Hello,

We build rack servers and need a plug-in power supply module that turns mains into 12 V. Two sit side by side and share the load, so that a technician can replace one while the server runs. We expect to buy 100,000 a year and aim at 65 US dollars each.

The CRPS bay takes a case of 185 x 73.5 x 40 mm. The backplane takes a card edge 65.5 mm wide and 1.57 mm thick, with 2 x 25 fingers at 2.54 mm. It stands 11 mm beyond the case, its lower face 8 mm above the case's underside. Seen from the aisle, the bay's right wall has a catch window 20 mm high and 12 mm long, centred 18 mm up and starting 9.5 mm behind the module's front. A catch should stand 2 to 3 mm proud. A key on the bay's floor, 17 mm right of centre, needs a slot 4 x 12 mm in the module's rear edge.

Mains is 100 to 240 V through a C13 cord, whose plug is at least 18 mm thick. The server draws 65 A, plus 2 A on a standby rail. Both must stay within 5% of 12 V. At 70% load the output must survive a 20 ms mains gap. Safety is to IEC 62368-1.

Air comes from the server at up to 35 °C, enters at the card end and leaves at the aisle. It may warm by 20 K at most. A 5 mm rod must not reach hazardous moving parts.

Swapping is done with one hand and no tools. The module must not come out while its cord is plugged in. Release should take 5 to 20 N of thumb force, and the grip must bear an 80 N pull. The grip must not hinder access to the cord, nor flop about, and we want somewhere to tie the cord. Nothing may stand more than 32 mm in front of the case. Please stay under 1 kg.

Regards,
Server hardware purchasing

---

**What has to share a 40 mm face**

The output is 67 A at 12 V, or 804 W. I budget 100 W of loss at 100 V mains, the worst input. That makes about 900 W, or 9 A, which a 10 A C14 inlet can carry. The same 100 W sets the airflow: a 20 K rise needs 100 / (1.15 x 1005 x 20), about 4.3 l/s.

The aisle face must hold a fan, the inlet, a grip and a release. A common 40 mm fan is as tall as the whole case and would need windows in base and cover. A 38 mm frame fits if the sheet is thin: two layers of 0.8 mm leave 38.4 mm inside, while 1.0 mm sheet would leave no clearance at all. So the case is 0.8 mm steel and the fan 38 x 38 x 28 mm.

The inlet could lie flat or stand upright. Lying, its flange is 30.5 mm wide. With the fan that takes 68.5 of the 71.9 mm between the walls and leaves 3.4 mm, too little for a latch that must move 5 mm. Upright, the flange takes 22.5 mm and leaves 11.4 mm. The inlet therefore stands upright between fan and latch, and this also puts the plug beside the release, where I want it.

The backplane fixes the main board 8 mm above the underside. Above it there are about 29 mm to the film under the cover. The tall parts go there: the boost choke is 28 mm high and the heat sink 27.6 mm. The rectifiers go underneath. Like the half bridge and other surface-mounted parts, they are not in the model yet.

**Riding through 20 ms**

At 70% load, with about 95% efficiency behind the storage capacitor, 20 ms takes 590 W x 0.02 s = 11.8 J. Storing that on plain rectified 100 V mains, falling from 141 to 100 V, would need about 2,400 µF rated for the 240 V case as well. That is five or six large cans. A boost stage that holds 400 V needs one can of 470 µF, 25 x 50 mm, which falls to about 331 V. A resonant half bridge and a 16:1:1 transformer follow, and a small flyback makes the standby rail.

The bridge, boost switch and boost diode lose 14 + 10 + 4 = 28 W. They share one extruded aluminium sink, 80 x 15 x 27.6 mm, lying along the air stream. A second sink for the half bridge and rectifiers would run cooler, but it adds an extrusion, screws and handling. With the price aim in mind I cool those by the board's copper and accept hotter parts.

Two tinned copper bars carry 32.5 A each under the board. The section is 2 x 4.6 mm, so 3.5 A/mm². They stand on edge to pass between the transformer's pins.

**A release that the plug can block**

A sliding bolt with a coil spring and a button would need guides and several small pieces. One bent strip can be catch, spring and lever together. It is 12 mm wide and 0.8 mm thick, riveted inside the right wall 49.5 mm behind the front. Two ears pass through slits in the wall and stand 2.5 mm proud. Their ramps let the bay push them in, and their square faces hold.

The thumb pushes the leaf 5.0 mm until it meets the edge of its notch in the front panel. The leaf bends in a curve, so the ears move less: about 2.9 mm at the inner end of their flat tips, enough to clear the 2.5 mm. Bending EI is 200,000 x 0.512 = 102,000 N mm². With the thumb 66 mm from the first rivet, the stroke takes about 8 N, or 10 N with the leaf set a degree outward so that it rests on the wall. At the rivet hole, where 9.4 mm of width is left, that gives about 650 MPa. The edge of the hole sees about 1.6 times that, some 1,040 MPa. Soft stainless would take a set, so I use 420, formed soft and then hardened to yield at about 1,400 MPa.

An 18 mm plug leaves only 2.3 mm beside the tab. The ears then move about 1.3 mm and still stand 1.2 mm proud, so the cord has to come out first.

**A grip between plug and fan**

A fixed loop would be the simplest grip, but it stands only 3 mm from the plug's side. I hinge it instead, so that it folds 97° over the fan. Two disc springs, compressed 0.2 mm at 550 N/mm, press it on its lower lug with 110 N. At a friction of 0.3 and a 2.2 mm mean radius on two faces, that holds about 145 N mm. The opening is 21 x 20 mm for one finger, narrowed to 17 mm between the lugs' rivet heads, and a notch seats the cord's tie.

For the 80 N pull I treat the crossbar as simply supported over 25 mm: 500 N mm on a rounded section of about 14 mm³ gives 36 MPa. PC-ABS yields at about 55 MPa. The lower lug is worse off. Its 40 N acts 2.75 mm from the middle of the sheet, and 110 N mm on the 3.8 mm left beside the rivet hole gives 174 MPa in 1 mm steel. That is why the panel is thicker than the case.

**Closing and earthing the case**

The upper part of the base's walls steps in, so the cover's skirts lie flush outside them. Rows of screws along both seams would cost assembly time. Four hooks in bayonet slots and three screws hold the cover, and six dimples on each side bridge the 0.1 mm play to bond the seam. A leaf spring in the left wall earths the case to the bay. Labels lie in a recess 0.4 mm deep, out of reach of the bay's roof.

At 100,000 a year, progressive dies pay for base, cover, panel and guard. Pre-galvanised strip needs no plating afterwards, which also serves the price. The dies ask for 0.8 mm inside bends, reliefs at the corners, and drawn collars where a screw needs thread. Steel is affordable in mass too: base and cover come to about 0.3 kg. The handle is injection moulded and the thumb tab is moulded over its steel. The liners are die-cut polycarbonate film, and the boards are reflowed and then selectively soldered. Fan, inlet, fasteners, magnetics, capacitors and semiconductors are bought.

**Order of assembly**

Standoffs and earthing spring go into the base. Guard, fan, inlet and handle go on the panel, which slides into the base and is screwed. The latch is fed through its notch and riveted, and the earth lead is screwed down. The lower liner follows, then the finished board with its sink, control board and bus bars. Leads are connected and the lamp is glued in. The cover goes down 5 mm to the rear, slides forward and takes its screws. Labels come last.

**Check against the brief**

- Bay, card edge, key and catch window: met. The case is 185 x 73.5 x 40 mm and the catch 2.5 mm proud. The card's fingers are copper artwork, which is not drawn.
- Reach in front: met, 28 mm at the thumb tab; the handle reaches 24 mm.
- Mass: met, about 0.8 kg.
- Mains range: to be tested. About 9 A at 100 V is within the inlet's 10 A.
- Load sharing and replacement while the server runs: to be tested. ORing MOSFETs at the output, still to be drawn, are to keep a dead module from pulling the 12 V down.
- One hand, no tools: met. The thumb presses the tab toward a finger in the loop.
- Cord out first: to be tested. An 18 mm plug leaves the ears 1.2 mm proud, but the bay's wall may stand up to 0.8 mm off the case. That leaves 0.4 mm of hold; if the plug yields enough to lose it, the tab's root must move closer to the plug.
- Thumb force: about 10 N by calculation, to be tested.
- Pull of 80 N: to be tested. The lug's 174 MPa is under the 270 MPa tensile strength of DX51D, but the grade guarantees no yield point; S250GD would, at 250 MPa. The strip of panel under the inlet, 5.25 mm high, carries the pull too and has yet to be calculated.
- Grip clear of the cord, held in place, with a seat for a tie: met. It folds away for access to the plug, but then covers part of the air outlet, so it should stand open in service.
- 5 mm rod: met. No guard hole measures more than 4.2 mm radially.
- Air rise: I estimate 5.9 l/s past the electronics, so about 15 K; to be tested.
- Hold-up: estimated 24 ms, to be tested. A can at the usual 20% under its nominal value gives only about 19 ms, and falls to about 312 V in 20 ms. Either the half bridge must be made to hold 12 V down to there, or the can has to grow.
- Rails within 5%: to be tested. At 2 A the standby rail is only 0.04 V above its lower limit in the worst case; should it measure less, its set point must rise.
- IEC 62368-1: to be tested. The layout rule is 6.4 mm of creepage between mains and output copper.
- Price: not costed; the parts list must be priced against the 65 dollars before release. The dies, coated strip, one-piece latch and single sink serve it.

The copper-cooled parts are my main risk. At full load I estimate 111 °C for the half bridge and 127 °C for the rectifiers, or 144 °C if transformer and backplane carry no heat away, against 150 °C. In standby the fan stands still, and the flyback's rectifier may reach 139 °C. The controllers' supply is estimated at 13.9 V at least load, where they need 12.7 V to start, and it rests on an assumed transformer leakage. All of these are to be measured on the first units. Above 150 °C, the half bridge and rectifiers need the second sink after all.

design.py (build123d, millimetres) builds the pieces and their assembly, and ends with product, the parts list, where each made piece names the folder of its shop programs. Its other words: bodies: what moves as one, the first standing still; joins: how the copies of a body hold; joints: a tree, each at 0 in the pose drawn; holds_by: the pair that keeps a setting, or hand, or load; stops: copies that meet at the end of a range; cables: drawn only; order: each copy with the way it comes from, and how far; show: about six seconds of the product at work; part_of: the larger machine; limbs: a latch, tab or flap that bends as part of its piece; yearly: how many are made in a year; spec: the ratings, loads, sizes and flows of such a product; tools: tool points with their payload. Part 1 of 2:

FILE: design.py
"""800 W hot-swap server power supply module. x runs from the handle face to the card edge."""
from math import cos, pi, radians, sin, tan

from build123d import *


# Case
LENGTH, WIDTH, HEIGHT = 185, 73.5, 40  # CRPS bay
T, R, PLAY = 0.8, 0.8, 0.1  # sheet, inside bend radius, play between walls
BEND = T + R
SIDE, MID = WIDTH / 2, HEIGHT / 2
WALL, LIP = SIDE - T / 2, SIDE - 1.5 * T - PLAY  # middle planes of the base's wall and of its lip under the cover
JOG_Z, JOG_ANGLE, SKIRT_Z = 27.8, 30, 30  # side seam
END_HALF, CORNER = 34.75, 2  # half width of the rear flanges; relief at their corners
KERB_Z, GRILLE_Z, GRILLE_FOOT = 5, 12.4, 5  # edges of the opening round the card; the flange that stiffens the grille
STOP_Z, STOP_W, STOP_L = 14.5, 3, 3  # tabs of the base behind the grille's lower corners
KEY_Y, KEY_W, KEY_L = -17, 4, 12  # slot for the bay's key, against going in upside down
DIMPLE_XS, DIMPLE_Z, DIMPLE_D, DIMPLE_H = range(10, 160, 28), 34, 1.5, 0.14  # more than the play: they bond the side seams
HOOK_XS, HOOK_Z, HOOK_W, HOOK_L, HOOK_SLIDE, HOOK_PLAY = (22, 165), 33, 4, 2.2, 5, 0.3  # beyond the liner's ends
VENT, VENT_PITCH, VENT_COLUMNS, VENT_REACH = 4, 5.25, 13, 2.7
VENT_ROWS, VENT_Z = 4, 25
RECESS_X, RECESS_L, RECESS_W, RECESS_R, RECESS_H = 127.25, 106.5, 61, 2.5, 0.4
LABEL_T = 0.1
LABELS = {"rating": (117.5, 0, 86, 60), "serial": (167, 0, 12.5, 56), "part": (176.75, -3.5, 6.5, 49)}  # x, y, length, width
M3, COLLAR_H, SINK_D, SINK_HOLE = 3, 1, 5.6, 4.4  # tapped collars and countersinks
TOP_SCREW = (6.7, -19)
FRONT_SCREW, REAR_SCREW = (9, 5.5), (177, 34.2)  # x, z on both sides
RIVET_D, RIVET_HOLE, RIVET_HEAD = 2.5, 2.6, 3.8

# Front panel
PANEL_T, FLANGE_X, FLANGE_Z, TOP_FLANGE_Y, RELIEF = 1, 14, 2, -5.5, 1.2
FACE, PANEL_HALF = PANEL_T / 2, SIDE - T - PLAY - PANEL_T - R  # middle plane; half width between the bends
FAN, FAN_DEPTH, FAN_HOLES, FAN_Y = 38, 28, 30, 14.5  # 38 mm frame, under the closed cover
FAN_SCREW_D, FAN_SCREW_HEAD, FAN_SCREW_HOLE, FAN_PILOT = 3, 4.5, 3.4, 2.5  # small heads, which leave steel at the panel's edge
OUTLET_R, GUARD_T, GUARD_WEB = 17.6, 0.5, 0.6
GUARD_RINGS = [(8.8, 13, 16), (13.6, 17.6, 20)]  # inner and outer radius, number of holes
TOOTH_W, TOOTH_H, TEETH = 3, 0.2, {-1: range(-30, 31, 12), 1: (2, 16, 30)}  # the lower and upper edge bear on base and cover
INLET_Y, INLET_W, INLET_H, INLET_DEPTH = -16, 20, 27.5, 18  # IEC 60320 C14, snap-in cut-out
POLE_PITCH, EARTH_OFFSET, TERMINAL_X = 14, 4, 25
LAMP_Y, LAMP_Z, LAMP_HOLE = -31, 30.5, 3.1

# Handle
HANDLE_REACH, HANDLE_W = 24, 8
HANDLE_H, HANDLE_WALL, GRIP_R = 29, 4, 1  # the loop
PIVOT_X, PIVOT_Y, BOSS_R, NOTCH_X, NOTCH_Y, NOTCH_R, NOTCH_FLARE = -4, 1.7, 3.6, -9, 3.2, 2.5, 25
LUG_R, PIN_D, PIN_L, PIN_GRIP, FOLD = 3.2, 2, 4.3, 0.03, 97
PIN_SEAT, PIN_BORE, PIN_BORE_L = PIN_D + PLAY, PIN_D + 2 * PLAY, PIN_L + 2 * PLAY  # tight in the steel lug, free in the plastic
HEEL = (-5, -3)  # the flat that stops the open handle on the panel, across from the pivot
THRUST_D, THRUST = 5.6, {-1: 0.5, 1: 0.3}  # bosses inside the arms; the lower one bears on its lug
SHOULDER_D, DISC_D, DISC_FREE, DISC_FITTED = 3.1, 6, 0.9, 0.7  # a rivet and disc springs press it there with 110 N
LUG_Z = HANDLE_H / 2 - HANDLE_WALL - THRUST[-1]  # from mid height

# Latch
LATCH_Z, LATCH_W, LATCH_R, LATCH_ROOT, LATCH_END, LATCH_RIVETS = 18, 12, 1.2, 46, 62, (49.5, 57.5)
KNEE_X, KNEE_ANGLE, CRANK, BLADE_L, BLADE_ANGLE = -2.4, 70, 6.6, 20, 10.5
CATCH_X, CATCH_L, CATCH_FLAT, CATCH_H, LATCH_SWING = 10, 10, 3, 2.5, 6.2
RAMP_SINK, SLIT_PLAY = 0.3, 0.8  # the ramps start inside the wall; room round the ears
TAB_START, TAB_L, TAB_ROOT, TAB_TIP = 1.3, 22, 3.8, 3
TAB_H, KEY_D, KEY_AT = 16, 4, (7, 15)  # the tab's height and the holes that key it
EARTH_X, EARTH_Z, EARTH_W, EARTH_T, EARTH_R, EARTH_PROUD = 42, 18, 6, 0.2, 1, 1  # earthing spring

# Boards and liners
BOARD_X, BOARD_HALF, BOARD_Z, BOARD_T = 33, 34, 8, 1.6
TONGUE_W, TONGUE_L, FINGERS, FINGER_PITCH = 65.5, 11, 25, 2.54  # CRPS card edge, 2 x 25
DECK = BOARD_Z + BOARD_T
BOARD_SCREWS, STANDOFF_D = [(x, side * 29.5) for side, xs in ((-1, (37.5, 128.5, 172)), (1, (37.5, 128.5, 179.5))) for x in xs], 4.2
EARTH_SCREW, EARTH_M, EARTH_POST_D, EARTH_POST_H, TAG_T = (26, -29.5), 3.5, 5.4, 6, 0.8
FILM, FILM_R, LINER_HALF, LINER_Z, LINER_X = 0.25, 1.5, 34.75, 38, (31, 162)
LINER_R, LINER_HOLE, LINER_CUT = 1, 4.5, (LATCH_END + 2, -LINER_HALF + 2)
TOP_LINER = (LINER_X[1] - LINER_X[0], 2 * BOARD_HALF)
LINER_HOLES = [(x, y) for x, y in BOARD_SCREWS if x < LINER_X[1]]
CARD_X, CARD_Y, CARD_L, CARD_H = 89, -31.5, 48, 26
HEADER_Y, HEADER_Z, HEADER_PITCH = -28, 4, 2
HEADER_NETS = "MAINS VINS RETURN HOT G_PFC PGND G_LO VSENSE CSENSE RELAY VAUX FB ON TRIP STATUS HB G_HI"
BAR_X, BAR_YS, BAR_SPAN, BAR_T, BAR_DROP = 160.5, (11, 21), 27, 2, 6.2  # on edge, between the transformer's pins
BAR_FOOT, BAR_ARCH, BAR_PEG, BAR_HOLE = 3.6, 1.6, (2, 1.5), 3
WEB, FIN_T, FIN_L, FIN_R, FIN_PITCH, FINS = 4, 1.2, 11, 0.5, 4.4, 7
SINK_X, SINK_Y, SINK_L, SINK_H = 83, 18.5, 80, (FINS - 1) * FIN_PITCH + FIN_T  # middle of the face that the devices lie on
DEVICE_XS, PEG_XS = (-28, 20.5, 34.7), (-9, 9)  # bridge, boost switch, boost diode; solder pegs
DEVICE_Z, LEAD_Y, PAD_T, PEG_D, PEG_DEPTH = SINK_H / 2 + 1.5 * FIN_PITCH, -2.5, 0.3, 2, 5
PEGS = [(SINK_X + x, SINK_Y + WEB / 2) for x in PEG_XS]
BULK_D, BULK_L = 25, 50
CHOKE_CORE = (11, 6.4, 10)  # of the output choke
LEAD_OUT, LEAD_PLAY, MAINS_WIRES = 2, 0.3, [(37, -3), (37, -22)]
FAN_PLUG, LAMP_PLUG = (160.5, -30.3), (151.5, -30.5)
LEADED = {  # lead diameter, leads about the part's origin, places on the main board
    "Fuse": (0.9, [(0, 0), (0, -6.5)], [(38, -9)]),
    "Filter choke": (1.2, [(-7.5, -5), (-7.5, 5), (7.5, -5), (7.5, 5)], [(54.5, -10), (54.5, 4)]),
    "Bridge": (1.2, [(x, LEAD_Y) for x in (-7.62, -2.54, 2.54, 7.62)], [(SINK_X + DEVICE_XS[0], SINK_Y)]),
    "Boost switch": (1.2, [(x, LEAD_Y) for x in (-5.45, 0, 5.45)], [(SINK_X + DEVICE_XS[1], SINK_Y)]),
    "Boost diode": (0.8, [(-2.54, LEAD_Y), (2.54, LEAD_Y)], [(SINK_X + DEVICE_XS[2], SINK_Y)]),
    "Boost choke": (1.2, [(-10, 0), (10, 0)], [(80.5, 7.5)]),
    "Bulk capacitor": (1, [(0, 5), (0, -5)], [(126.5, -16)]),
    "Transformer": (1.8, [(-19.5, 0), (-19.5, -6), *[(12, y + dy) for y in (-10, 0, 10) for dy in (-1.7, 1.7)]], [(148, 16)]),
    "Standby transformer": (0.8, [(-8, 7.5), (-8, 2.5), (-8, -2.5), (-8, -7.5), (10, 2.5), (10, -2.5)], [(140, -16.5)]),
    "Output choke": (2.5, [(-2.75, 0), (2.75, 0)], [(168.3, -2)]),
    "Header": (0.5, [(k * HEADER_PITCH, 0) for k in (*range(-10, 5), 7, 8)], [(CARD_X, HEADER_Y)]),
}

# Middle lines of the bent sections
BASE_HALF = [(WALL, T / 2), (WALL, JOG_Z), (LIP, JOG_Z + (WALL - LIP) / tan(radians(JOG_ANGLE))), (LIP, HEIGHT - BEND)]
KERB = [(LENGTH - T / 2, T / 2), (LENGTH - T / 2, KERB_Z)]
COVER_HALF = [(WALL, HEIGHT - T / 2), (WALL, SKIRT_Z)]
GRILLE = [(LENGTH - T / 2, HEIGHT - T / 2), *[(x, GRILLE_Z + T / 2) for x in (LENGTH - T / 2, LENGTH - GRILLE_FOOT)]]
TOP_FLANGE = [(x, HEIGHT - T - FACE) for x in (FACE, FLANGE_X)]
SIDE_FLANGE = [(x, PANEL_HALF + R + FACE) for x in (FACE, FLANGE_X)]
LINER_SIDE = [(LINER_HALF - FILM / 2, T + FILM / 2), (LINER_HALF - FILM / 2, LINER_Z)]
LATCH_Y = -WALL + T
ELBOW = (KNEE_X - CRANK / tan(radians(KNEE_ANGLE)), LATCH_Y + CRANK)
LATCH_LINE = [(LATCH_END, LATCH_Y), (KNEE_X, LATCH_Y), ELBOW,
              (ELBOW[0] - BLADE_L * cos(radians(BLADE_ANGLE)), ELBOW[1] - BLADE_L * sin(radians(BLADE_ANGLE)))]
EAR = [(y, (LATCH_W + T) / 2 + LATCH_R) for y in (LATCH_Y, -SIDE - CATCH_H)]
EARTH_LINE = [(x, y - T - EARTH_T / 2) for x, y in [(4, 0), (-10, 0), (-13.5, T + EARTH_PROUD + EARTH_T), (-17, 0), (-21, 0)]]
NOTCH_EDGE = LATCH_Y + T / 2 + LATCH_ROOT * tan(radians(LATCH_SWING))  # stops the latch
NOTCH_H, TOP_RELIEF_Z, LUG_ROOT = LATCH_W + 2 * (LATCH_R + T + SLIT_PLAY), HEIGHT - T - R - 1.5 * PANEL_T, LUG_Z + R + FACE

# Places
ON_BLADE = Plane((*ELBOW, LATCH_Z), x_dir=(-cos(radians(BLADE_ANGLE)), -sin(radians(BLADE_ANGLE)), 0), z_dir=(0, 0, 1)).location * Rot(90, 0, 0)
FAN_SCREWS = [(FAN_Y + a * FAN_HOLES / 2, MID + b * FAN_HOLES / 2) for a in (-1, 1) for b in (-1, 1)]
VENT_YS = [(k - (VENT_COLUMNS - 1) / 2) * VENT_PITCH for k in range(VENT_COLUMNS)]
VENT_ZS = [VENT_Z + (k - (VENT_ROWS - 1) / 2) * VENT_PITCH for k in range(VENT_ROWS)]
VENT_FOOT = VENT_ZS[-1] + VENT_PITCH - VENT / 2
STOP_X = LENGTH - T - PLAY - STOP_W / 2
PANEL_TEETH = [(y, MID + side * (MID - T - TOOTH_H / 2)) for side, ys in TEETH.items() for y in ys]
BAR_HALF = [(BAR_SPAN / 2 + u / 2, z) for u, z in [(-BAR_FOOT, -BAR_ARCH), (-BAR_FOOT, 0), (-BAR_PEG[0], 0), (-BAR_PEG[0], BAR_PEG[1]),
                                                   BAR_PEG, (BAR_PEG[0], 0), (BAR_FOOT, 0), (BAR_FOOT, -BAR_DROP)]]
BAYONET = [(-HOOK_W / 2 - 0.3, HOOK_Z - 1), (HOOK_SLIDE + HOOK_W / 2 + 0.5, HOOK_Z - 1), (HOOK_SLIDE + HOOK_W / 2 + 0.5, HEIGHT - BEND),
           (HOOK_SLIDE - HOOK_W / 2 - 0.5, HEIGHT - BEND), (HOOK_SLIDE - HOOK_W / 2 - 0.5, HOOK_Z + T / 2 + HOOK_PLAY), (-HOOK_W / 2 - 0.3, HOOK_Z + T / 2 + HOOK_PLAY)]
WALL_WINDOWS = [  # side; x, z, length, height
    *[(-1, (CATCH_X + CATCH_L / 2, LATCH_Z + s * (EAR[0][1] - T / 2), CATCH_L + 2 * SLIT_PLAY, LATCH_R + T + SLIT_PLAY)) for s in (-1, 1)],
    (1, (EARTH_X - 13.5, EARTH_Z, 10, EARTH_W + 1))]
RIVETS = [*[(x, LATCH_Z, -1) for x in LATCH_RIVETS], (EARTH_X, EARTH_Z, 1)]  # x, z, side
UP, DOWN = (Align.CENTER, Align.CENTER, Align.MIN), (Align.CENTER, Align.CENTER, Align.MAX)


def on_side(x, z, side, depth=0):
    """A place on the far (1) or near (-1) side of the case, with z pointing out."""
    return Location((x, side * (SIDE - depth), z), (-90 * side, 0, 0))


def on_front(y, z):
    return Location((0, y, z), (0, -90, 0))


def mirrored(half):
    return [(-u, v) for u, v in reversed(half)] + half


def lug_line(side):
    return [(x, MID + side * (LUG_Z - FACE)) for x in (FACE, PIVOT_X)]


def strip(line, plane, start, end, t=T, r=R):
    """Sheet bent along a middle line, from start to end along the plane's normal."""
    with BuildPart() as sheet:
        with BuildSketch(plane.offset(start)):
            with BuildLine():
                FilletPolyline(line, radius=r + t / 2)
            trace(line_width=t)
        extrude(amount=end - start, dir=plane.z_dir)
    return sheet.part


def countersink(places, d=SINK_D, hole=SINK_HOLE, t=T):
    with Locations(places):
        Cone(hole / 2, d / 2, (d - hole) / 2, align=DOWN, mode=Mode.SUBTRACT)
        Cylinder(hole / 2, t, align=DOWN, mode=Mode.SUBTRACT)


def collar(places, t=T):
    with Locations(places):
        Cylinder((M3 + t) / 2, t + COLLAR_H, align=DOWN)
        Cylinder(M3 / 2, t + COLLAR_H, align=DOWN, mode=Mode.SUBTRACT)


def lance(places, side, width, length):
    """Tabs cut from a side wall and turned inward."""
    with Locations(places):
        Box(width, T, length, align=UP, mode=Mode.SUBTRACT)
        with Locations((0, -side * length / 2, 0)):
            Box(width, length, T)


def leads(name, height):
    d, points, _ = LEADED[name]
    with Locations([(x, y, -BOARD_T - LEAD_OUT) for x, y in points]):
        Cylinder(d / 2, BOARD_T + LEAD_OUT + height, align=UP)


def seats(name):
    return [Location((x, y, DECK)) for x, y in LEADED[name][2]]


def guard_holes():
    """For each ring, the corners of its holes; spokes stand before the fan's struts."""
    def corner(r, angle, way):
        angle += way * GUARD_WEB / 2 / r
        return r * cos(angle), r * sin(angle)

    return [[[corner(r, pi / 4 + 2 * pi * (k + end) / count, 1 - 2 * end) for r, end in ((inner, 0), (outer, 0), (outer, 1), (inner, 1))]
             for k in range(count)] for inner, outer, count in GUARD_RINGS]


# Made pieces
def make_base():
    with BuildPart() as base:
        add(strip(mirrored(BASE_HALF), Plane.YZ, 0, LENGTH))
        with Locations((LENGTH, 0, 0)):
            Box(2 * CORNER, WIDTH, 2 * CORNER, mode=Mode.SUBTRACT)
        add(strip([(LENGTH - CORNER, T / 2), *KERB], Plane.XZ, -END_HALF, END_HALF))
        with BuildSketch(Plane.XZ):
            with Locations([(x, 0) for x in HOOK_XS]):
                Polygon(*BAYONET, align=None)
        extrude(amount=SIDE, both=True, mode=Mode.SUBTRACT)
        for side, (x, z, length, height) in WALL_WINDOWS:
            with BuildSketch(on_side(x, z, side)):
                RectangleRounded(length, height, T / 2)
            extrude(amount=-T, mode=Mode.SUBTRACT)
        with Locations((LENGTH, KEY_Y, 0)):
            Box(2 * KEY_L, KEY_W, 2 * KERB_Z, mode=Mode.SUBTRACT)
        for side in (-1, 1):
            lance([(STOP_X, side * WALL, STOP_Z)], side, STOP_W, STOP_L)
            with Locations([on_side(x, DIMPLE_Z, side, T + PLAY) for x in DIMPLE_XS]):
                Cone(DIMPLE_D / 2 + DIMPLE_H, DIMPLE_D / 2, DIMPLE_H, align=UP)
                with Locations((0, 0, -T)):
                    Cone(DIMPLE_D / 2 + DIMPLE_H, DIMPLE_D / 2, DIMPLE_H, align=UP, mode=Mode.SUBTRACT)
        countersink([on_side(*FRONT_SCREW, side) for side in (-1, 1)])
        countersink([on_side(*at) for at in RIVETS], RIVET_HEAD, RIVET_HOLE)
        collar([on_side(*REAR_SCREW, side, T + PLAY) for side in (-1, 1)])
        with Locations(BOARD_SCREWS):
            Cylinder(STANDOFF_D / 2, T, align=UP, mode=Mode.SUBTRACT)
        with Locations(EARTH_SCREW):
            Cylinder(EARTH_POST_D / 2, T, align=UP, mode=Mode.SUBTRACT)
    return base.part


def make_cover():
    with BuildPart() as cover:
        add(strip(mirrored(COVER_HALF), Plane.YZ, 0, LENGTH))
        with Locations((LENGTH, 0, HEIGHT)):
            Box(2 * CORNER, WIDTH, 2 * CORNER, mode=Mode.SUBTRACT)
        add(strip([(LENGTH - CORNER, HEIGHT - T / 2), *GRILLE], Plane.XZ, -END_HALF, END_HALF))
        with BuildSketch(Plane.XY.offset(VENT_FOOT)):  # the top row of vents runs round the bend
            with Locations([(LENGTH, y) for y in VENT_YS]):
                SlotOverall(2 * VENT_REACH, VENT)
                Rectangle(VENT_REACH, VENT, align=(Align.MIN, Align.CENTER))
        extrude(amount=HEIGHT - VENT_FOOT, mode=Mode.SUBTRACT)
        with BuildSketch(Plane.YZ.offset(LENGTH)):
            with Locations([(y, z) for y in VENT_YS for z in VENT_ZS]):
                RectangleRounded(VENT, VENT, T / 2)
        extrude(amount=-T, mode=Mode.SUBTRACT)
        for z, mode in ((HEIGHT - T, Mode.ADD), (HEIGHT, Mode.SUBTRACT)):  # label recess
            with BuildSketch(Location((RECESS_X, 0, z))):
                RectangleRounded(RECESS_L + 2 * RECESS_H, RECESS_W + 2 * RECESS_H, RECESS_R + RECESS_H)
            extrude(amount=-RECESS_H, taper=45, mode=mode)
        for side in (-1, 1):
            lance([(x, side * WALL, HOOK_Z) for x in HOOK_XS], side, HOOK_W, HOOK_L)
        countersink([Location((*TOP_SCREW, HEIGHT)), *[on_side(*REAR_SCREW, side) for side in (-1, 1)]])
    return cover.part


def make_front_panel():
    with BuildPart() as panel:
        with BuildSketch(Plane.YZ):
            with Locations((0, MID)):
                Rectangle(2 * PANEL_HALF, HEIGHT - 2 * T - 2 * TOOTH_H)
            with Locations(PANEL_TEETH):
                Rectangle(TOOTH_W, TOOTH_H)
            with Locations((FAN_Y, MID)):
                Circle(OUTLET_R, mode=Mode.SUBTRACT)
            with Locations((PIVOT_Y, MID)):  # roots of the lugs
                Rectangle(2 * LUG_R, 2 * OUTLET_R)
            with Locations((FAN_Y, MID)):
                Rectangle(OUTLET_R, 2 * LUG_ROOT, align=(Align.MAX, Align.CENTER), mode=Mode.SUBTRACT)
            with Locations((TOP_FLANGE_Y + RELIEF, TOP_RELIEF_Z)):
                Rectangle(SIDE, 2 * BEND, align=(Align.MAX, Align.MIN), mode=Mode.SUBTRACT)
            with Locations((NOTCH_EDGE, LATCH_Z)):
                Rectangle(SIDE, NOTCH_H, align=(Align.MAX, Align.CENTER), mode=Mode.SUBTRACT)
            with Locations((INLET_Y, MID)):
                RectangleRounded(INLET_W, INLET_H, FACE, mode=Mode.SUBTRACT)
            with Locations((LAMP_Y, LAMP_Z)):
                Circle(LAMP_HOLE / 2, mode=Mode.SUBTRACT)
        extrude(amount=PANEL_T)
        add(strip([(FACE, TOP_RELIEF_Z), *TOP_FLANGE], Plane.XZ, -TOP_FLANGE_Y, PANEL_HALF, PANEL_T))
        for side in (-1, 1):
            flange = [(x, side * y) for x, y in [(FACE, PANEL_HALF - FACE), *SIDE_FLANGE]]
            add(strip(flange, Plane.XY, FLANGE_Z, LATCH_Z + side * NOTCH_H / 2, PANEL_T))
            add(strip([(FACE, MID + side * LUG_ROOT), *lug_line(side)], Plane.XZ, -PIVOT_Y - LUG_R, -PIVOT_Y + LUG_R, PANEL_T))
            with BuildSketch(Location((PIVOT_X, PIVOT_Y, MID + side * (LUG_Z - FACE)))):
                Circle(LUG_R)
                Rectangle(LUG_R, 2 * LUG_R, align=(Align.MIN, Align.CENTER), mode=Mode.SUBTRACT)
            extrude(amount=FACE, both=True)
        with Locations((PIVOT_X, PIVOT_Y, MID)):
            Cylinder(RIVET_HOLE / 2, MID, align=DOWN, mode=Mode.SUBTRACT)
            Cylinder(PIN_SEAT / 2, MID, align=UP, mode=Mode.SUBTRACT)
        countersink([on_front(*at) for at in FAN_SCREWS], FAN_SCREW_HEAD, FAN_SCREW_HOLE, PANEL_T)
        collar([Location((*TOP_SCREW, HEIGHT - T)), *[on_side(*FRONT_SCREW, side, T + PLAY) for side in (-1, 1)]], PANEL_T)
    return panel.part

def make_fan_guard():
    with BuildPart() as guard:
        with BuildSketch() as plate:
            RectangleRounded(FAN, FAN, 3)
            with GridLocations(FAN_HOLES, FAN_HOLES, 2, 2):
                Circle(FAN_SCREW_HOLE / 2, mode=Mode.SUBTRACT)
            for ring in guard_holes():
                for corners in ring:
                    Polygon(*corners, align=None, mode=Mode.SUBTRACT)
            fillet(plate.vertices().filter_by(lambda v: Vector(v).length < OUTLET_R + PLAY), GUARD_T / 2)
        extrude(amount=GUARD_T)
    return guard.part


def make_latch_spring():
    with BuildPart() as latch:
        add(strip(LATCH_LINE, Plane.XY, -LATCH_W / 2, LATCH_W / 2, r=LATCH_R))
        add(strip([(y, -z) for y, z in reversed(EAR)] + EAR, Plane.YZ, CATCH_X, CATCH_X + CATCH_L, r=LATCH_R))
        tip = -SIDE - CATCH_H
        with BuildSketch():  # lead-in ramps
            Polygon((CATCH_X + CATCH_FLAT, tip), (CATCH_X + CATCH_L, tip), (CATCH_X + CATCH_L, RAMP_SINK - SIDE), align=None)
        extrude(amount=LATCH_W, both=True, mode=Mode.SUBTRACT)
        with Locations([on_side(x, 0, -1, T) for x in LATCH_RIVETS]):
            Cylinder(RIVET_HOLE / 2, T, align=DOWN, mode=Mode.SUBTRACT)
        with Locations([Pos(0, 0, -LATCH_Z) * ON_BLADE * Pos(x, 0) for x in KEY_AT]):
            Cylinder(KEY_D / 2, T, mode=Mode.SUBTRACT)
    return latch.part


def latch_insert():
    return ON_BLADE.inverse() * Pos(0, 0, LATCH_Z) * make_latch_spring()


def make_thumb_tab():
    end = TAB_START + TAB_L
    with BuildPart() as tab:
        with BuildSketch(Plane.XZ):
            Polygon((TAB_START, -TAB_ROOT / 2), (end, -TAB_TIP / 2), (end, TAB_TIP / 2), (TAB_START, TAB_ROOT / 2), align=None)
        extrude(amount=TAB_H / 2, both=True)
        fillet(tab.edges().filter_by(Axis.Z).group_by(Axis.X)[-1], 3)
        fillet(tab.edges().filter_by(Axis.Z, reverse=True).filter_by(lambda e: e.center().X > TAB_START + 1), 0.9)
        add(latch_insert(), mode=Mode.SUBTRACT)
    return tab.part


def make_handle():
    """About the pivot, at mid height; the mould parts in the plane y = 0 and steps down to the heel."""
    tip, near, far = -HANDLE_REACH - PIVOT_X, -HANDLE_W / 2 - PIVOT_Y, HANDLE_W / 2 - PIVOT_Y
    with BuildPart() as handle:
        with BuildSketch(Plane.XZ) as loop:
            with Locations((tip, 0)):
                Rectangle(HANDLE_REACH, HANDLE_H, align=(Align.MIN, Align.CENTER))
            fillet(loop.vertices().group_by(Axis.X)[0], HANDLE_WALL + 1)
            with Locations((tip + HANDLE_WALL, 0)):
                RectangleRounded(2 * HANDLE_REACH, HANDLE_H - 2 * HANDLE_WALL, 2, align=(Align.MIN, Align.CENTER), mode=Mode.SUBTRACT)
        extrude(amount=HANDLE_W, both=True, taper=0.5)
        with BuildSketch() as plan:
            Polygon((tip, near), (BOSS_R - 1, near), *[(-PIVOT_X, y) for y in HEEL], (BOSS_R, 0), (0, far), (tip, far), align=None)
            fillet(plan.vertices().group_by(Axis.X)[0].sort_by(Axis.Y)[0], 5)
            fillet(plan.vertices().group_by(Axis.X)[0].sort_by(Axis.Y)[-1], 1.5)
            Circle(BOSS_R)
        extrude(amount=HANDLE_H, both=True, mode=Mode.INTERSECT)
        fillet(handle.edges().filter_by(Axis.Z).filter_by_position(Axis.X, tip + HANDLE_WALL - PLAY, tip + HANDLE_WALL - 0.01), GRIP_R)
        with BuildSketch(Location((NOTCH_X - PIVOT_X, NOTCH_Y - PIVOT_Y))):  # seat for the cord's tie, with a flared mouth
            Circle(NOTCH_R)
            with PolarLocations(NOTCH_R, 1, 180 + NOTCH_FLARE):
                Rectangle(NOTCH_R, 2 * NOTCH_R, align=(Align.MAX, Align.MAX))
        extrude(amount=HANDLE_H, both=True, mode=Mode.SUBTRACT)
        for side, high in THRUST.items():
            with Locations((0, 0, side * (HANDLE_H / 2 - HANDLE_WALL))):
                Cylinder(THRUST_D / 2, 2 * high)
        Cylinder(PIN_BORE / 2, LUG_Z - PANEL_T + PIN_BORE_L, align=UP, mode=Mode.SUBTRACT)
        Cylinder((SHOULDER_D + PLAY) / 2, HANDLE_H, align=DOWN, mode=Mode.SUBTRACT)
    return handle.part


def make_earthing_spring():
    with BuildPart() as spring:
        add(strip(EARTH_LINE, Plane.XY, -EARTH_W / 2, EARTH_W / 2, EARTH_T, EARTH_R))
        Cylinder(RIVET_HOLE / 2, 4 * T, rotation=(90, 0, 0), mode=Mode.SUBTRACT)
    return spring.part


def make_liner():
    with BuildPart() as liner:
        add(strip(mirrored(LINER_SIDE), Plane.YZ, *LINER_X, FILM, LINER_R))
        with Locations(LINER_CUT):  # room for the latch
            Box(LENGTH, WIDTH, HEIGHT, align=(Align.MAX, Align.MAX, Align.MIN), mode=Mode.SUBTRACT)
        with Locations([(x, y, T) for x, y in LINER_HOLES]):
            Cylinder(LINER_HOLE / 2, FILM, align=UP, mode=Mode.SUBTRACT)
    return liner.part


def film(length, width, t):
    with BuildPart() as sheet:
        with BuildSketch():
            RectangleRounded(length, width, FILM_R)
        extrude(amount=t)
    return sheet.part


def make_top_liner():
    return film(*TOP_LINER, FILM)


def make_rating_label():
    return film(*LABELS["rating"][2:], LABEL_T)


def make_serial_label():
    return film(*LABELS["serial"][2:], LABEL_T)


def make_part_label():
    return film(*LABELS["part"][2:], LABEL_T)


def board_outline():
    half = [(BOARD_X, BOARD_HALF), (REAR_SCREW[0] - 6, BOARD_HALF), (LENGTH - T, TONGUE_W / 2),
            (LENGTH + TONGUE_L - 1, TONGUE_W / 2), (LENGTH + TONGUE_L, TONGUE_W / 2 - 1)]
    return [(x, -y) for x, y in half] + half[::-1]


def make_main_board():
    with BuildPart() as board:
        with BuildSketch():
            Polygon(*board_outline(), align=None)
            with Locations(BOARD_SCREWS):
                Circle(1.6, mode=Mode.SUBTRACT)
            with Locations(PEGS):
                Circle((PEG_D + LEAD_PLAY) / 2, mode=Mode.SUBTRACT)
            with Locations(MAINS_WIRES):
                Circle(0.7, mode=Mode.SUBTRACT)
            with Locations([(BAR_X + side * BAR_SPAN / 2, y) for side in (-1, 1) for y in BAR_YS]):
                Circle(BAR_HOLE / 2, mode=Mode.SUBTRACT)
            for d, points, places in LEADED.values():
                with Locations([(x + u, y + v) for x, y in places for u, v in points]):
                    Circle((d + LEAD_PLAY) / 2, mode=Mode.SUBTRACT)
        extrude(amount=BOARD_T)
    return board.part


def make_control_board():
    d, points, _ = LEADED["Header"]
    with BuildPart() as card:
        with BuildSketch():
            Rectangle(CARD_L, CARD_H, align=(Align.CENTER, Align.MIN))
            with Locations([(-x, HEADER_Z) for x, _ in points]):
                Circle((d + LEAD_PLAY) / 2, mode=Mode.SUBTRACT)
        extrude(amount=BOARD_T)
    return card.part


def make_bus_bar():
    """An arch over the rectifiers; its feet stand on the solder side, with a peg in a plated hole."""
    with BuildPart() as bar:
        with BuildSketch():
            Polygon(*mirrored(BAR_HALF)[::-1], align=None)
        extrude(amount=BAR_T / 2, both=True)
    return bar.part


def sink_section():
    fin = [(WEB, -FIN_T / 2), (WEB + FIN_L, -FIN_T / 2), (WEB + FIN_L, FIN_T / 2), (WEB, FIN_T / 2)]
    comb = [(y, SINK_H / 2 + (k - (FINS - 1) / 2) * FIN_PITCH + z) for k in range(FINS) for y, z in fin]
    return [(0, 0), *comb[1:-1], (0, SINK_H)]


def make_pfc_sink():
    with BuildPart() as sink:
        with BuildSketch(Plane.YZ) as section:
            Polygon(*sink_section(), align=None)
            fillet(section.vertices(), FIN_R)
        extrude(amount=SINK_L / 2, both=True)
        with Locations([Location((x, 0, DEVICE_Z), (90, 0, 0)) for x in DEVICE_XS]):
            Cylinder(M3 / 2, WEB + 1, align=DOWN, mode=Mode.SUBTRACT)
        with Locations([(x, WEB / 2, 0) for x in PEG_XS]):
            Cylinder(PEG_D / 2, PEG_DEPTH, align=UP, mode=Mode.SUBTRACT)
    return sink.part


# Bought pieces
def recess():
    with BuildPart() as cross:
        Box(3, 0.7, 1.5, align=DOWN)
        Box(0.7, 3, 1.5, align=DOWN)
        Cone(0.4, 1.5, 1.5, align=DOWN, mode=Mode.INTERSECT)
    return cross.part


def make_flat_screw(d, length, head=SINK_D, hole=SINK_HOLE):
    """Thin countersunk head, no deeper than the sheet's countersink."""
    with BuildPart() as screw:
        Cone(hole / 2, head / 2, (head - hole) / 2, align=DOWN)
        Cylinder(d / 2, length, align=DOWN)
        add(recess(), mode=Mode.SUBTRACT)
    return screw.part


def make_pan_screw(length, d=M3, head=5.6):
    with BuildPart() as screw:
        Cylinder(head / 2, 2.4, align=UP)
        fillet(screw.edges().sort_by(Axis.Z)[-1], 1.2)
        Cylinder(d / 2, length, align=DOWN)
        add(Pos(0, 0, 2.4) * recess(), mode=Mode.SUBTRACT)
    return screw.part


def make_rivet(grip):
    with BuildPart() as rivet:
        Cone(RIVET_HOLE / 2, RIVET_HEAD / 2, (RIVET_HEAD - RIVET_HOLE) / 2, align=DOWN)
        Cylinder(RIVET_D / 2, grip, align=DOWN)
        with Locations((0, 0, -grip)):
            Cylinder(RIVET_HEAD / 2, 0.8, align=DOWN)
    return rivet.part


def make_shoulder_rivet():
    """Stands on the face of the lug that its shoulder bears on."""
    reach = HANDLE_H / 2 - LUG_Z + DISC_FITTED
    with BuildPart() as rivet:
        Cylinder(SHOULDER_D / 2, reach, align=DOWN)
        Cylinder(RIVET_D / 2, PANEL_T, align=UP)
        with Locations((0, 0, -reach)):
            Cylinder(DISC_D / 2, 1, align=DOWN)
        with Locations((0, 0, PANEL_T)):
            Cylinder(RIVET_HEAD / 2, 0.6, align=UP)
    return rivet.part


def make_handle_pin():
    """Its head bears on the underside of the upper lug, and its knurl bites in the lug's hole."""
    with BuildPart() as pin:
        Cylinder(PIN_D / 2, PIN_L, align=UP)
        chamfer(pin.edges().sort_by(Axis.Z)[-1], 0.3)
        Cylinder((PIN_SEAT + PIN_GRIP) / 2, PANEL_T, align=UP)
        Cylinder(RIVET_HEAD / 2, 0.6, align=DOWN)
    return pin.part


def make_round(d, length, bore=0):
    with BuildPart() as part:
        Cylinder(d / 2, length, align=UP)
        if bore:
            Hole(bore / 2)
    return part.part


def make_ring_terminal():
    with BuildPart() as lug:
        with BuildSketch():
            Circle(3.3)
            Rectangle(3, 8, align=(Align.CENTER, Align.MIN))
            Circle(EARTH_M / 2 + PLAY, mode=Mode.SUBTRACT)
        extrude(amount=TAG_T)
        with Locations((0, 6, 1.5)):
            Cylinder(1.6, 4, rotation=(90, 0, 0))
    return lug.part


def make_fan_frame():
    with BuildPart() as frame:
        with BuildSketch(Plane.XY, Plane.XY.offset(FAN_DEPTH - 5)):
            RectangleRounded(FAN, FAN, 3)
        extrude(amount=5)
        with GridLocations(FAN_HOLES, FAN_HOLES, 2, 2):  # corner ribs
            Cylinder(3, FAN_DEPTH, align=UP)
        Cylinder(FAN / 2 - 0.1, FAN_DEPTH, align=UP)
        Hole(FAN / 2 - 1)
        with GridLocations(FAN_HOLES, FAN_HOLES, 2, 2):
            Hole(FAN_PILOT / 2)
        Cylinder(9, 4, align=UP)
        with PolarLocations(13.5, 4, 45):
            Box(10, 1.5, 4, align=UP)
        Cylinder(1.5, FAN_DEPTH - 4, align=UP)
    return frame.part


def make_fan_rotor():
    with BuildPart() as rotor:
        with Locations((0, 0, 4.5)):
            Cylinder(9, FAN_DEPTH - 6, align=UP)
        with PolarLocations(12.5, 5), Locations((0, 0, FAN_DEPTH / 2 + 2)):
            Box(9, 0.8, 17, rotation=(35, 0, 0))
        Cylinder(FAN / 2 - 1.5, FAN_DEPTH, align=UP, mode=Mode.INTERSECT)
        Cylinder(1.53, FAN_DEPTH - 4, align=UP, mode=Mode.SUBTRACT)
    return rotor.part


def make_inlet():
    """C14 with its long side upright; x = 0 is the panel's face."""
    with BuildPart() as inlet:
        with BuildSketch(Plane.YZ):
            RectangleRounded(INLET_W + 2.5, INLET_H + 3, 1.5)
        extrude(amount=-2)
        with BuildSketch(Plane.YZ):
            RectangleRounded(INLET_W - 0.2, INLET_H - 0.2, 1)
        extrude(amount=INLET_DEPTH)
        with BuildSketch(Plane.XZ):  # snap barbs
            Polygon((PANEL_T, INLET_H / 2 - 1), (4, INLET_H / 2 - 1), (4, INLET_H / 2 - 0.1), (PANEL_T, INLET_H / 2 + 0.5), align=None)
            mirror(about=Plane.XZ)
        extrude(amount=3, both=True)
        with BuildSketch(Plane.YZ.offset(-2)) as mouth:
            Rectangle(16.3, 24.25)
            chamfer(mouth.vertices().group_by(Axis.X)[-1], 4.5)
        extrude(amount=INLET_DEPTH, mode=Mode.SUBTRACT)
        for reach, y, z in inlet_pins():
            add(Pos(0, y, z) * make_inlet_pin(reach), mode=Mode.SUBTRACT)
    return inlet.part


def inlet_pins():
    return [(12, -EARTH_OFFSET / 2, POLE_PITCH / 2), (12, -EARTH_OFFSET / 2, -POLE_PITCH / 2), (15, EARTH_OFFSET / 2, 0)]


def make_inlet_pin(reach):
    start = INLET_DEPTH - 2 - reach
    with BuildPart() as pin:
        with Locations((start, 0, 0)):
            Box(TERMINAL_X - start, 4, 2, align=(Align.MIN, Align.CENTER, Align.CENTER))
        chamfer(pin.faces().sort_by(Axis.X)[0].edges(), 0.7)
    return pin.part


def make_lamp():
    with BuildPart() as lamp:
        Cylinder(1.5, 5.2, align=UP)
        fillet(lamp.edges().sort_by(Axis.Z)[-1], 1.4)
        Cylinder(1.9, 1, align=UP)
        with GridLocations(0, 2.5, 1, 2):
            Box(0.5, 0.5, 4, align=DOWN)
    return lamp.part


def make_fuse():
    """5 x 20 cartridge that stands on one lead; the other comes down beside it."""
    d, (_, (_, y)), _ = LEADED["Fuse"]
    with BuildPart() as fuse:
        with Locations((0, 0, 1)):
            Cylinder(2.6, 20, align=UP)
        leads("Fuse", 23)
        with Locations((0, y / 2, 23)):
            Box(1.2 * d, 1.2 * d - y, d)
    return fuse.part


def ring_choke(name, d, width):
    with BuildPart() as choke:
        with Locations(Location((0, 0, d / 2 + 1), (90, 0, 0))):
            Cylinder(d / 2, width)
            Hole(d / 6)
        fillet(choke.edges().filter_by(GeomType.CIRCLE), d / 7)
        Box(d, width, 1.5, align=UP)
        leads(name, 1)
    return choke.part


def make_output_choke():
    """One turn: a copper staple through a gapped ferrite block."""
    d, (_, (x, _)), _ = LEADED["Output choke"]
    with BuildPart() as choke:
        with Locations((0, 0, 0.5)):
            Box(*CHOKE_CORE, align=UP)
        leads("Output choke", 1)
        with Locations((0, 0, 0.5 + CHOKE_CORE[2])):
            Box(2 * x + d, d, d, align=UP)
        fillet(choke.edges().filter_by(Axis.Y).group_by(Axis.Z)[-1], 2)
    return choke.part


def make_transformer():
    """The core counts as secondary: the primary's pins stand on a tongue of the bobbin, 6.5 away from it."""
    with BuildPart() as part:
        with Locations((0, 0, 1.5)):
            Box(26, 35, 24.5, align=UP)
            with Locations((0, 0, 12.25)):
                Box(26, 28, 17, mode=Mode.SUBTRACT)
                Cylinder(13.5, 17)
            Box(29, 29, 2.5, align=UP)
            with Locations((0, -3, 0)):
                Box(21.5, 10, 2.5, align=(Align.MAX, Align.CENTER, Align.MIN))
        leads("Transformer", 2)
    return part.part


def make_standby_transformer():
    """Upright; the core counts as primary, and the secondary's pins stand 7 away from it."""
    with BuildPart() as part:
        with Locations((1, 0, 0.5)):
            Box(21, 18, 2, align=UP)
        with Locations((0, 0, 11.5)):
            Box(5.7, 20, 20)
            Box(13, 13, 13)
        leads("Standby transformer", 1)
    return part.part


def make_bulk_capacitor():
    d, points, _ = LEADED["Bulk capacitor"]
    with BuildPart() as can:
        with Locations(Location((-2.5, 0, BULK_D / 2), (0, -90, 0))):
            Cylinder(BULK_D / 2, BULK_L, align=UP)
        fillet(can.edges().filter_by(GeomType.CIRCLE), 1)
        with Locations([(-1.25, y, BULK_D / 2) for _, y in points]):
            Box(4, 1.5 * d, 1.5 * d)
        leads("Bulk capacitor", BULK_D / 2)
    return can.part


def device(name, width, thick, height, hole, gap=0):
    """A power package that stands against the sink's face, y = 0; its hole lies so far under its top."""
    low = DEVICE_Z + hole - height
    with BuildPart() as package:
        with Locations((0, -gap, low)):
            Box(width, thick, height, align=(Align.CENTER, Align.MAX, Align.MIN))
        with Locations(Location((0, 0, DEVICE_Z), (90, 0, 0))):
            Hole(1.65)
        leads(name, low + 0.5)
    return package.part


def make_thermal_pad():
    with BuildPart() as pad:
        with BuildSketch():
            with Locations((0, -4)):
                RectangleRounded(18, 24, 1)
            Circle(1.6, mode=Mode.SUBTRACT)
        extrude(amount=PAD_T)
    return pad.part


def make_header():
    d, points, _ = LEADED["Header"]
    reach = HEADER_Y - CARD_Y + BOARD_T + 1
    with BuildPart() as header:
        with Locations(((points[0][0] + points[-1][0]) / 2, 0)):
            Box(points[-1][0] - points[0][0] + HEADER_PITCH, HEADER_PITCH, HEADER_PITCH, align=UP)
        leads("Header", HEADER_Z + d)
        with Locations([Location((x, d, HEADER_Z), (90, 0, 0)) for x, _ in points]):
            Cylinder(0.45 * d, reach + d, align=UP)
    return header.part


if __name__ == "__main__":
    case_screw, board_screw, device_screw = make_flat_screw(M3, 4), make_pan_screw(6), make_pan_screw(10)
    fan_screw = make_flat_screw(FAN_SCREW_D, 10, FAN_SCREW_HEAD, FAN_SCREW_HOLE)
    standoff, latch_rivet, bar = make_round(STANDOFF_D, BOARD_Z, M3), make_rivet(2 * T), make_bus_bar()
    peg, pole, filter_choke = make_round(PEG_D + PIN_GRIP, 8), make_inlet_pin(12), ring_choke("Filter choke", 22, 13)
    on_fan = Location((PANEL_T + GUARD_T, FAN_Y, MID), (0, 90, 0))
    clamped = [(seats(name)[0], grip) for name, grip in (("Bridge", 3.5), ("Boost switch", 5 + PAD_T), ("Boost diode", 4.7))]
    assembly = Compound(children=[
        Location() * make_base(),  # Base-1
        Location() * make_cover(),  # Cover-1
        Location() * make_front_panel(),  # Front panel-1
        Location((0, 0, LATCH_Z)) * make_latch_spring(),  # Latch spring-1
        ON_BLADE * make_thumb_tab(),  # Thumb tab-1
        Location((PIVOT_X, PIVOT_Y, MID)) * make_handle(),  # Handle-1
        Location((PIVOT_X, PIVOT_Y, MID + LUG_Z - PANEL_T)) * make_handle_pin(),  # Handle pin-1
        Location((PIVOT_X, PIVOT_Y, MID - LUG_Z)) * make_shoulder_rivet(),  # Handle rivet-1
        Location((PIVOT_X, PIVOT_Y, MID - (HANDLE_H + DISC_FITTED + DISC_FREE) / 2)) * make_round(DISC_D, DISC_FREE, SHOULDER_D + PLAY),  # Disc springs-1
        Location((EARTH_X, SIDE, EARTH_Z)) * make_earthing_spring(),  # Earthing spring-1
        *[on_side(*at) * latch_rivet for at in RIVETS[:2]],  # Latch rivet
        on_side(*RIVETS[2]) * make_rivet(T + EARTH_T),  # Spring rivet-1
        Location((*TOP_SCREW, HEIGHT)) * case_screw,  # Case screw-1
        *[on_side(*at, side) * case_screw for at in (REAR_SCREW, FRONT_SCREW) for side in (-1, 1)],  # Case screw
        Pos(-GUARD_T, 0, 0) * on_fan * make_fan_guard(),  # Fan guard-1
        on_fan * make_fan_frame(),  # Fan-1
        on_fan * make_fan_rotor(),  # Fan rotor-1
        *[on_front(*at) * fan_screw for at in FAN_SCREWS],  # Fan screw
        Location((0, INLET_Y, MID)) * make_inlet(),  # Inlet-1
        *[Location((0, INLET_Y + y, MID + z)) * pole for _, y, z in inlet_pins()[:2]],  # Inlet pin
        Location((0, INLET_Y + EARTH_OFFSET / 2, MID)) * make_inlet_pin(15),  # Inlet earth pin-1

        Pos(PANEL_T + 1, 0, 0) * on_front(LAMP_Y, LAMP_Z) * make_lamp(),  # Status LED-1
        *[Location(at) * standoff for at in BOARD_SCREWS],  # Standoff
        Location(EARTH_SCREW) * make_round(EARTH_POST_D, EARTH_POST_H, EARTH_M),  # Earth standoff-1
        Location((*EARTH_SCREW, EARTH_POST_H)) * make_ring_terminal(),  # Earth terminal-1
        Location((*EARTH_SCREW, EARTH_POST_H + TAG_T)) * make_pan_screw(6, EARTH_M, 7),  # Earth screw-1
        Location() * make_liner(),  # Liner-1
        Location((sum(LINER_X) / 2, 0, HEIGHT - T - RECESS_H - FILM)) * make_top_liner(),  # Top liner-1
        Location((*LABELS["rating"][:2], HEIGHT - RECESS_H)) * make_rating_label(),  # Rating label-1
        Location((*LABELS["serial"][:2], HEIGHT - RECESS_H)) * make_serial_label(),  # Serial label-1
        Location((*LABELS["part"][:2], HEIGHT - RECESS_H)) * make_part_label(),  # Part label-1
        Location((0, 0, BOARD_Z)) * make_main_board(),  # Main board-1
        *[Location((*at, DECK)) * board_screw for at in BOARD_SCREWS],  # Board screw
        Location((CARD_X, CARD_Y - BOARD_T, DECK), (90, 180, 0)) * make_control_board(),  # Control board-1
        seats("Header")[0] * make_header(),  # Header-1
        *[Location((BAR_X, y, BOARD_Z), (90, 0, 0)) * bar for y in BAR_YS],  # Bus bar
        Location((SINK_X, SINK_Y, DECK)) * make_pfc_sink(),  # PFC heat sink-1
        *[Location((*at, DECK + PEG_DEPTH - 8.5)) * peg for at in PEGS],  # Solder peg
        seats("Bridge")[0] * device("Bridge", 22, 3.5, 18.5, 3.7),  # Bridge rectifier-1
        seats("Boost switch")[0] * Location((0, 0, DEVICE_Z), (90, 0, 0)) * make_thermal_pad(),  # Thermal pad-1
        seats("Boost switch")[0] * device("Boost switch", 16, 5, 21, 6, PAD_T),  # Boost MOSFET-1
        seats("Boost diode")[0] * device("Boost diode", 10.2, 4.7, 16, 3),  # Boost diode-1
        *[seat * Location((0, -grip, DEVICE_Z), (90, 0, 0)) * device_screw for seat, grip in clamped],  # Device screw
        seats("Fuse")[0] * make_fuse(),  # Fuse-1
        *[seat * filter_choke for seat in seats("Filter choke")],  # Filter choke
        seats("Boost choke")[0] * ring_choke("Boost choke", 27, 19),  # Boost choke-1
        seats("Bulk capacitor")[0] * make_bulk_capacitor(),  # Bulk capacitor-1
        seats("Transformer")[0] * make_transformer(),  # Transformer-1
        seats("Standby transformer")[0] * make_standby_transformer(),  # Standby transformer-1
        seats("Output choke")[0] * make_output_choke(),  # Output choke-1
    ])


def copies(name, first, last=None):
    return [f"{name}-{k}" for k in (range(first, last + 1) if last else range(1, first + 1))]


def made(folder, material, finish, **more):
    return {"folder": folder, "material": material, "finish": finish, **more}


def bought(name, material, finish, grams, **more):
    return {"bought": name, "material": material, "finish": finish, "grams": grams, **more}


def thread(d, pitch, start, end, male=True):
    return [{"male": male, "d": d, "pitch": pitch, "from": [0, 0, start], "to": [0, 0, end]}]


def wire(d, colour, *points):
    return {"d": d, "finish": f"{colour} plastic", "through": [["case", list(at), list(way)] for at, way in points]}


STEEL, ALUMINIUM, PLASTIC, BLUE = "galvanised steel DX51D", "aluminium 6063-T6", "PC-ABS V0", "#27406f plastic"
FAN_UNIT, INLET_UNIT = "fan 38 x 28 12 V 9 W 24 CFM 700 Pa, four-wire", "IEC 60320 C14 snap-in inlet 10 A 250 V"
ON_SINK = ["Bridge rectifier-1", "Boost MOSFET-1", "Boost diode-1"]
STANDING = ["Fuse-1", *copies("Filter choke", 2), "Boost choke-1", "Bulk capacitor-1", "Transformer-1", "Standby transformer-1", "Output choke-1"]
POSTS = [*copies("Standoff", len(BOARD_SCREWS)), "Earth standoff-1"]
STICKERS = ["Rating label-1", "Serial label-1", "Part label-1"]
X, Y, Z, NX, NY, NZ = [1, 0, 0], [0, 1, 0], [0, 0, 1], [-1, 0, 0], [0, -1, 0], [0, 0, -1]
POLE_Y, LOOM_Z = INLET_Y - EARTH_OFFSET / 2, 35.5

product = {
    "name": "CRPS server power supply module, 800 W",
    "yearly": 100000,
    "part_of": "rack server",
    "pieces": {
        "Base": made("base", STEEL, "zinc steel"),
        "Cover": made("cover", STEEL, "zinc steel"),
        "Front panel": made("front_panel", STEEL, "zinc steel"),
        "Fan guard": made("fan_guard", STEEL, "zinc steel"),
        "Latch spring": made("latch_spring", "stainless steel 420", "stainless steel", flexible=True),  # free, its leaf stands a degree further out
        "Thumb tab": made("thumb_tab", PLASTIC, BLUE),
        "Handle": made("handle", PLASTIC, BLUE),
        "Earthing spring": made("earthing_spring", "stainless spring steel 301", "stainless steel", flexible=True),
        "Liner": made("liner", "PC V0", "black plastic"),
        "Top liner": made("top_liner", "PC V0", "black plastic"),
        "Rating label": made("rating_label", "PET", "#dfe3e8 plastic"),
        "Serial label": made("serial_label", "PET", "#dfe3e8 plastic"),
        "Part label": made("part_label", "PET", "#dfe3e8 plastic"),
        "Main board": made("main_board", "FR4", "green plastic"),
        "Control board": made("control_board", "FR4", "green plastic"),
        "Bus bar": made("bus_bar", "copper", "tin"),
        "PFC heat sink": made("pfc_sink", ALUMINIUM, "aluminium"),
        "Thermal pad": bought("TO-247 insulating thermal pad 0.3", "silicone", "grey rubber", 0.3),
        # The pin's 1 mm under the head is knurled to 2.25, the solder pegs' upper 5 mm to 2.2; both are drawn plain
        "Handle pin": bought(f"headed pin {PIN_D} x {PIN_L}, knurled under the head", "stainless steel 303", "stainless steel", 0.16),
        "Handle rivet": bought("shoulder rivet 2.5, shoulder 3.1 x 5.2, head 6", "steel", "nickel", 0.6, set=True),
        "Disc springs": bought("pair of disc springs 6 x 3.2 x 0.3 in series, 0.9 free, 550 N/mm", "spring steel", "blackened steel", 0.1, flexible=True),
        "Latch rivet": bought("countersunk rivet 2.5 x 3.5", "steel", "zinc steel", 0.2, set=True),
        "Spring rivet": bought("countersunk rivet 2.5 x 3", "steel", "zinc steel", 0.14, set=True),
        # Case and fan screws have thin heads, 0.6 high; the machine screws carry an undrawn locking patch
        "Case screw": bought("undercut countersunk screw M3 x 4, cross recess", "steel", "nickel", 0.3, threads=thread(M3, 0.5, -0.6, -4)),
        "Fan screw": bought(f"countersunk thread-forming screw {FAN_SCREW_D} x 10, small head", "steel", "nickel", 0.5,
                            threads=thread(FAN_SCREW_D, -1.1, -0.6, -10)),
        "Standoff": bought(f"clinch standoff for thin sheet M3 x {BOARD_Z}", "steel", "zinc steel", 0.45, threads=thread(M3, 0.5, BOARD_Z, 0, False)),
        "Earth standoff": bought(f"clinch standoff for thin sheet M3.5 x {EARTH_POST_H}", "steel", "zinc steel", 0.65,
                                 threads=thread(EARTH_M, 0.6, EARTH_POST_H, 0, False)),
        "Board screw": {"bought": "ISO7045 M3x6"},
        "Earth screw": bought("pan head screw M3.5 x 6, cross recess", "steel", "zinc steel", 0.9, threads=thread(EARTH_M, 0.6, 0, -6)),
        "Device screw": {"bought": "ISO7045 M3x10"},
        "Earth terminal": bought("toothed ring terminal M3.5", "brass", "tin", 0.5),
        "Solder peg": bought("knurled tinned solder pin 2 x 8", "brass", "tin", 0.2),
        "Fan": bought(FAN_UNIT, "PBT-GF30 V0", "black plastic", 32),
        "Fan rotor": bought(FAN_UNIT, "PBT-GF30 V0", "black plastic", 20),
        "Inlet": bought(INLET_UNIT, "PA6 V0", "black plastic", 6),
        "Inlet pin": bought(INLET_UNIT, "brass", "nickel", 1.4),
        "Inlet earth pin": bought(INLET_UNIT, "brass", "nickel", 1.6),
        "Status LED": {"bought": "LED 3", "finish": "green plastic"},
        "Header": bought("right-angle pin header 2.0, 17 of 19 ways", "PBT-GF30 V0", "black plastic", 1),
        # Bridge and diode lie on the sink in undrawn thermal grease
        "Bridge rectifier": bought("bridge rectifier GBU 15 A 800 V, 14 W", "epoxy", "black plastic", 4),
        "Boost MOSFET": bought("MOSFET TO-247 600 V 40 mR, 10 W", "epoxy", "black plastic", 6),
        "Boost diode": bought("SiC diode TO-220F 650 V 8 A, 4 W", "epoxy", "black plastic", 2),
        "Fuse": bought("fuse 5 x 20 T12.5 A 250 V, leaded", "ceramic", "white plastic", 1.5),
        "Filter choke": bought("common-mode choke 2 x 4 mH 10 A", "ferrite", "copper", 18),
        "Boost choke": bought("choke 295 uH, 170 uH at 13 A: 60 turns of 1.1 on a High Flux ring 23.6 x 14.4 x 14", "ferrite", "copper", 55),
        "Bulk capacitor": bought(f"electrolytic capacitor 470 uF 450 V, {BULK_D} x {BULK_L}", "aluminium", "black plastic", 42),
        "Transformer": bought("LLC transformer PQ35/25, 16:1:1, 113 uH, leakage 13 uH, triple-insulated primary, core in 3 layers of tape",
                              "ferrite", "#d8b43a plastic", 95),
        "Standby transformer": bought("flyback transformer EF20, 12 V 2 A and 15 V auxiliary, triple-insulated secondary, core in 3 layers of tape",
                                      "ferrite", "#d8b43a plastic", 14),
        "Output choke": bought("choke 120 nH 70 A, 0.15 mR, saturates over 90 A", "ferrite", "dark grey plastic", 5),
    },
    "bodies": {"case": [], "handle": ["Handle-1"], "rotor": ["Fan rotor-1"]},
    "joins": [
        # Clinched: the press sinks a hexagon head flush and the sheet flows into a groove behind it; neither is drawn
        *[[name, "Base-1", "press"] for name in POSTS],
        *[[name, "Latch spring-1", "stake"] for name in copies("Latch rivet", 2)],
        ["Spring rivet-1", "Earthing spring-1", "stake"],
        ["Handle rivet-1", "Front panel-1", "stake"],
        ["Thumb tab-1", "Latch spring-1", "overmould"],
        ["Handle pin-1", "Front panel-1", "press"],
        ["Inlet-1", "Front panel-1", "snap"],
        # The films are self-adhesive; lamp, bulk capacitor and boost choke sit in undrawn beads of silicone
        ["Status LED-1", "Front panel-1", "glue"],
        ["Liner-1", "Base-1", "glue"],
        *[[name, "Cover-1", "glue"] for name in ("Top liner-1", *STICKERS)],
        *[[name, "PFC heat sink-1", "press"] for name in copies("Solder peg", 2)],
        *[[name, "Main board-1", "solder"] for name in (*ON_SINK, *STANDING, *copies("Solder peg", 2), *copies("Bus bar", 2), "Header-1")],
        ["Header-1", "Control board-1", "solder"],
        *[[name, "Main board-1", "glue"] for name in ("Bulk capacitor-1", "Boost choke-1")],
    ],
    "joints": [
        {"name": "fold", "type": "hinge", "on": "case", "moves": "handle", "at": [PIVOT_X, PIVOT_Y, MID], "axis": NZ, "range": [0, FOLD],
         "holds_by": ["Disc springs-1", "Handle-1"]},
        {"name": "fan", "type": "hinge", "on": "case", "moves": "rotor", "at": [FAN_DEPTH / 2, FAN_Y, MID], "axis": X},
    ],
    # The leaf bends in a curve from its first rivet, and draws the ears in by 2.9 mm; here it turns about one line
    "limbs": [{"name": "latch", "of": "Latch spring-1", "box": [[-40, -45, -10], [LATCH_ROOT, -20, 10]], "at": [LATCH_ROOT, LATCH_Y, 0],
               "axis": NZ, "range": [0, LATCH_SWING], "with": ["Thumb tab-1"]}],
    "stops": [
        {"joint": "latch", "at": LATCH_SWING, "between": ["latch", "Front panel-1"]},
        *[{"joint": "fold", "at": angle, "between": ["Handle-1", name]} for angle, name in ((0, "Front panel-1"), (FOLD, "Fan guard-1"))],
    ],
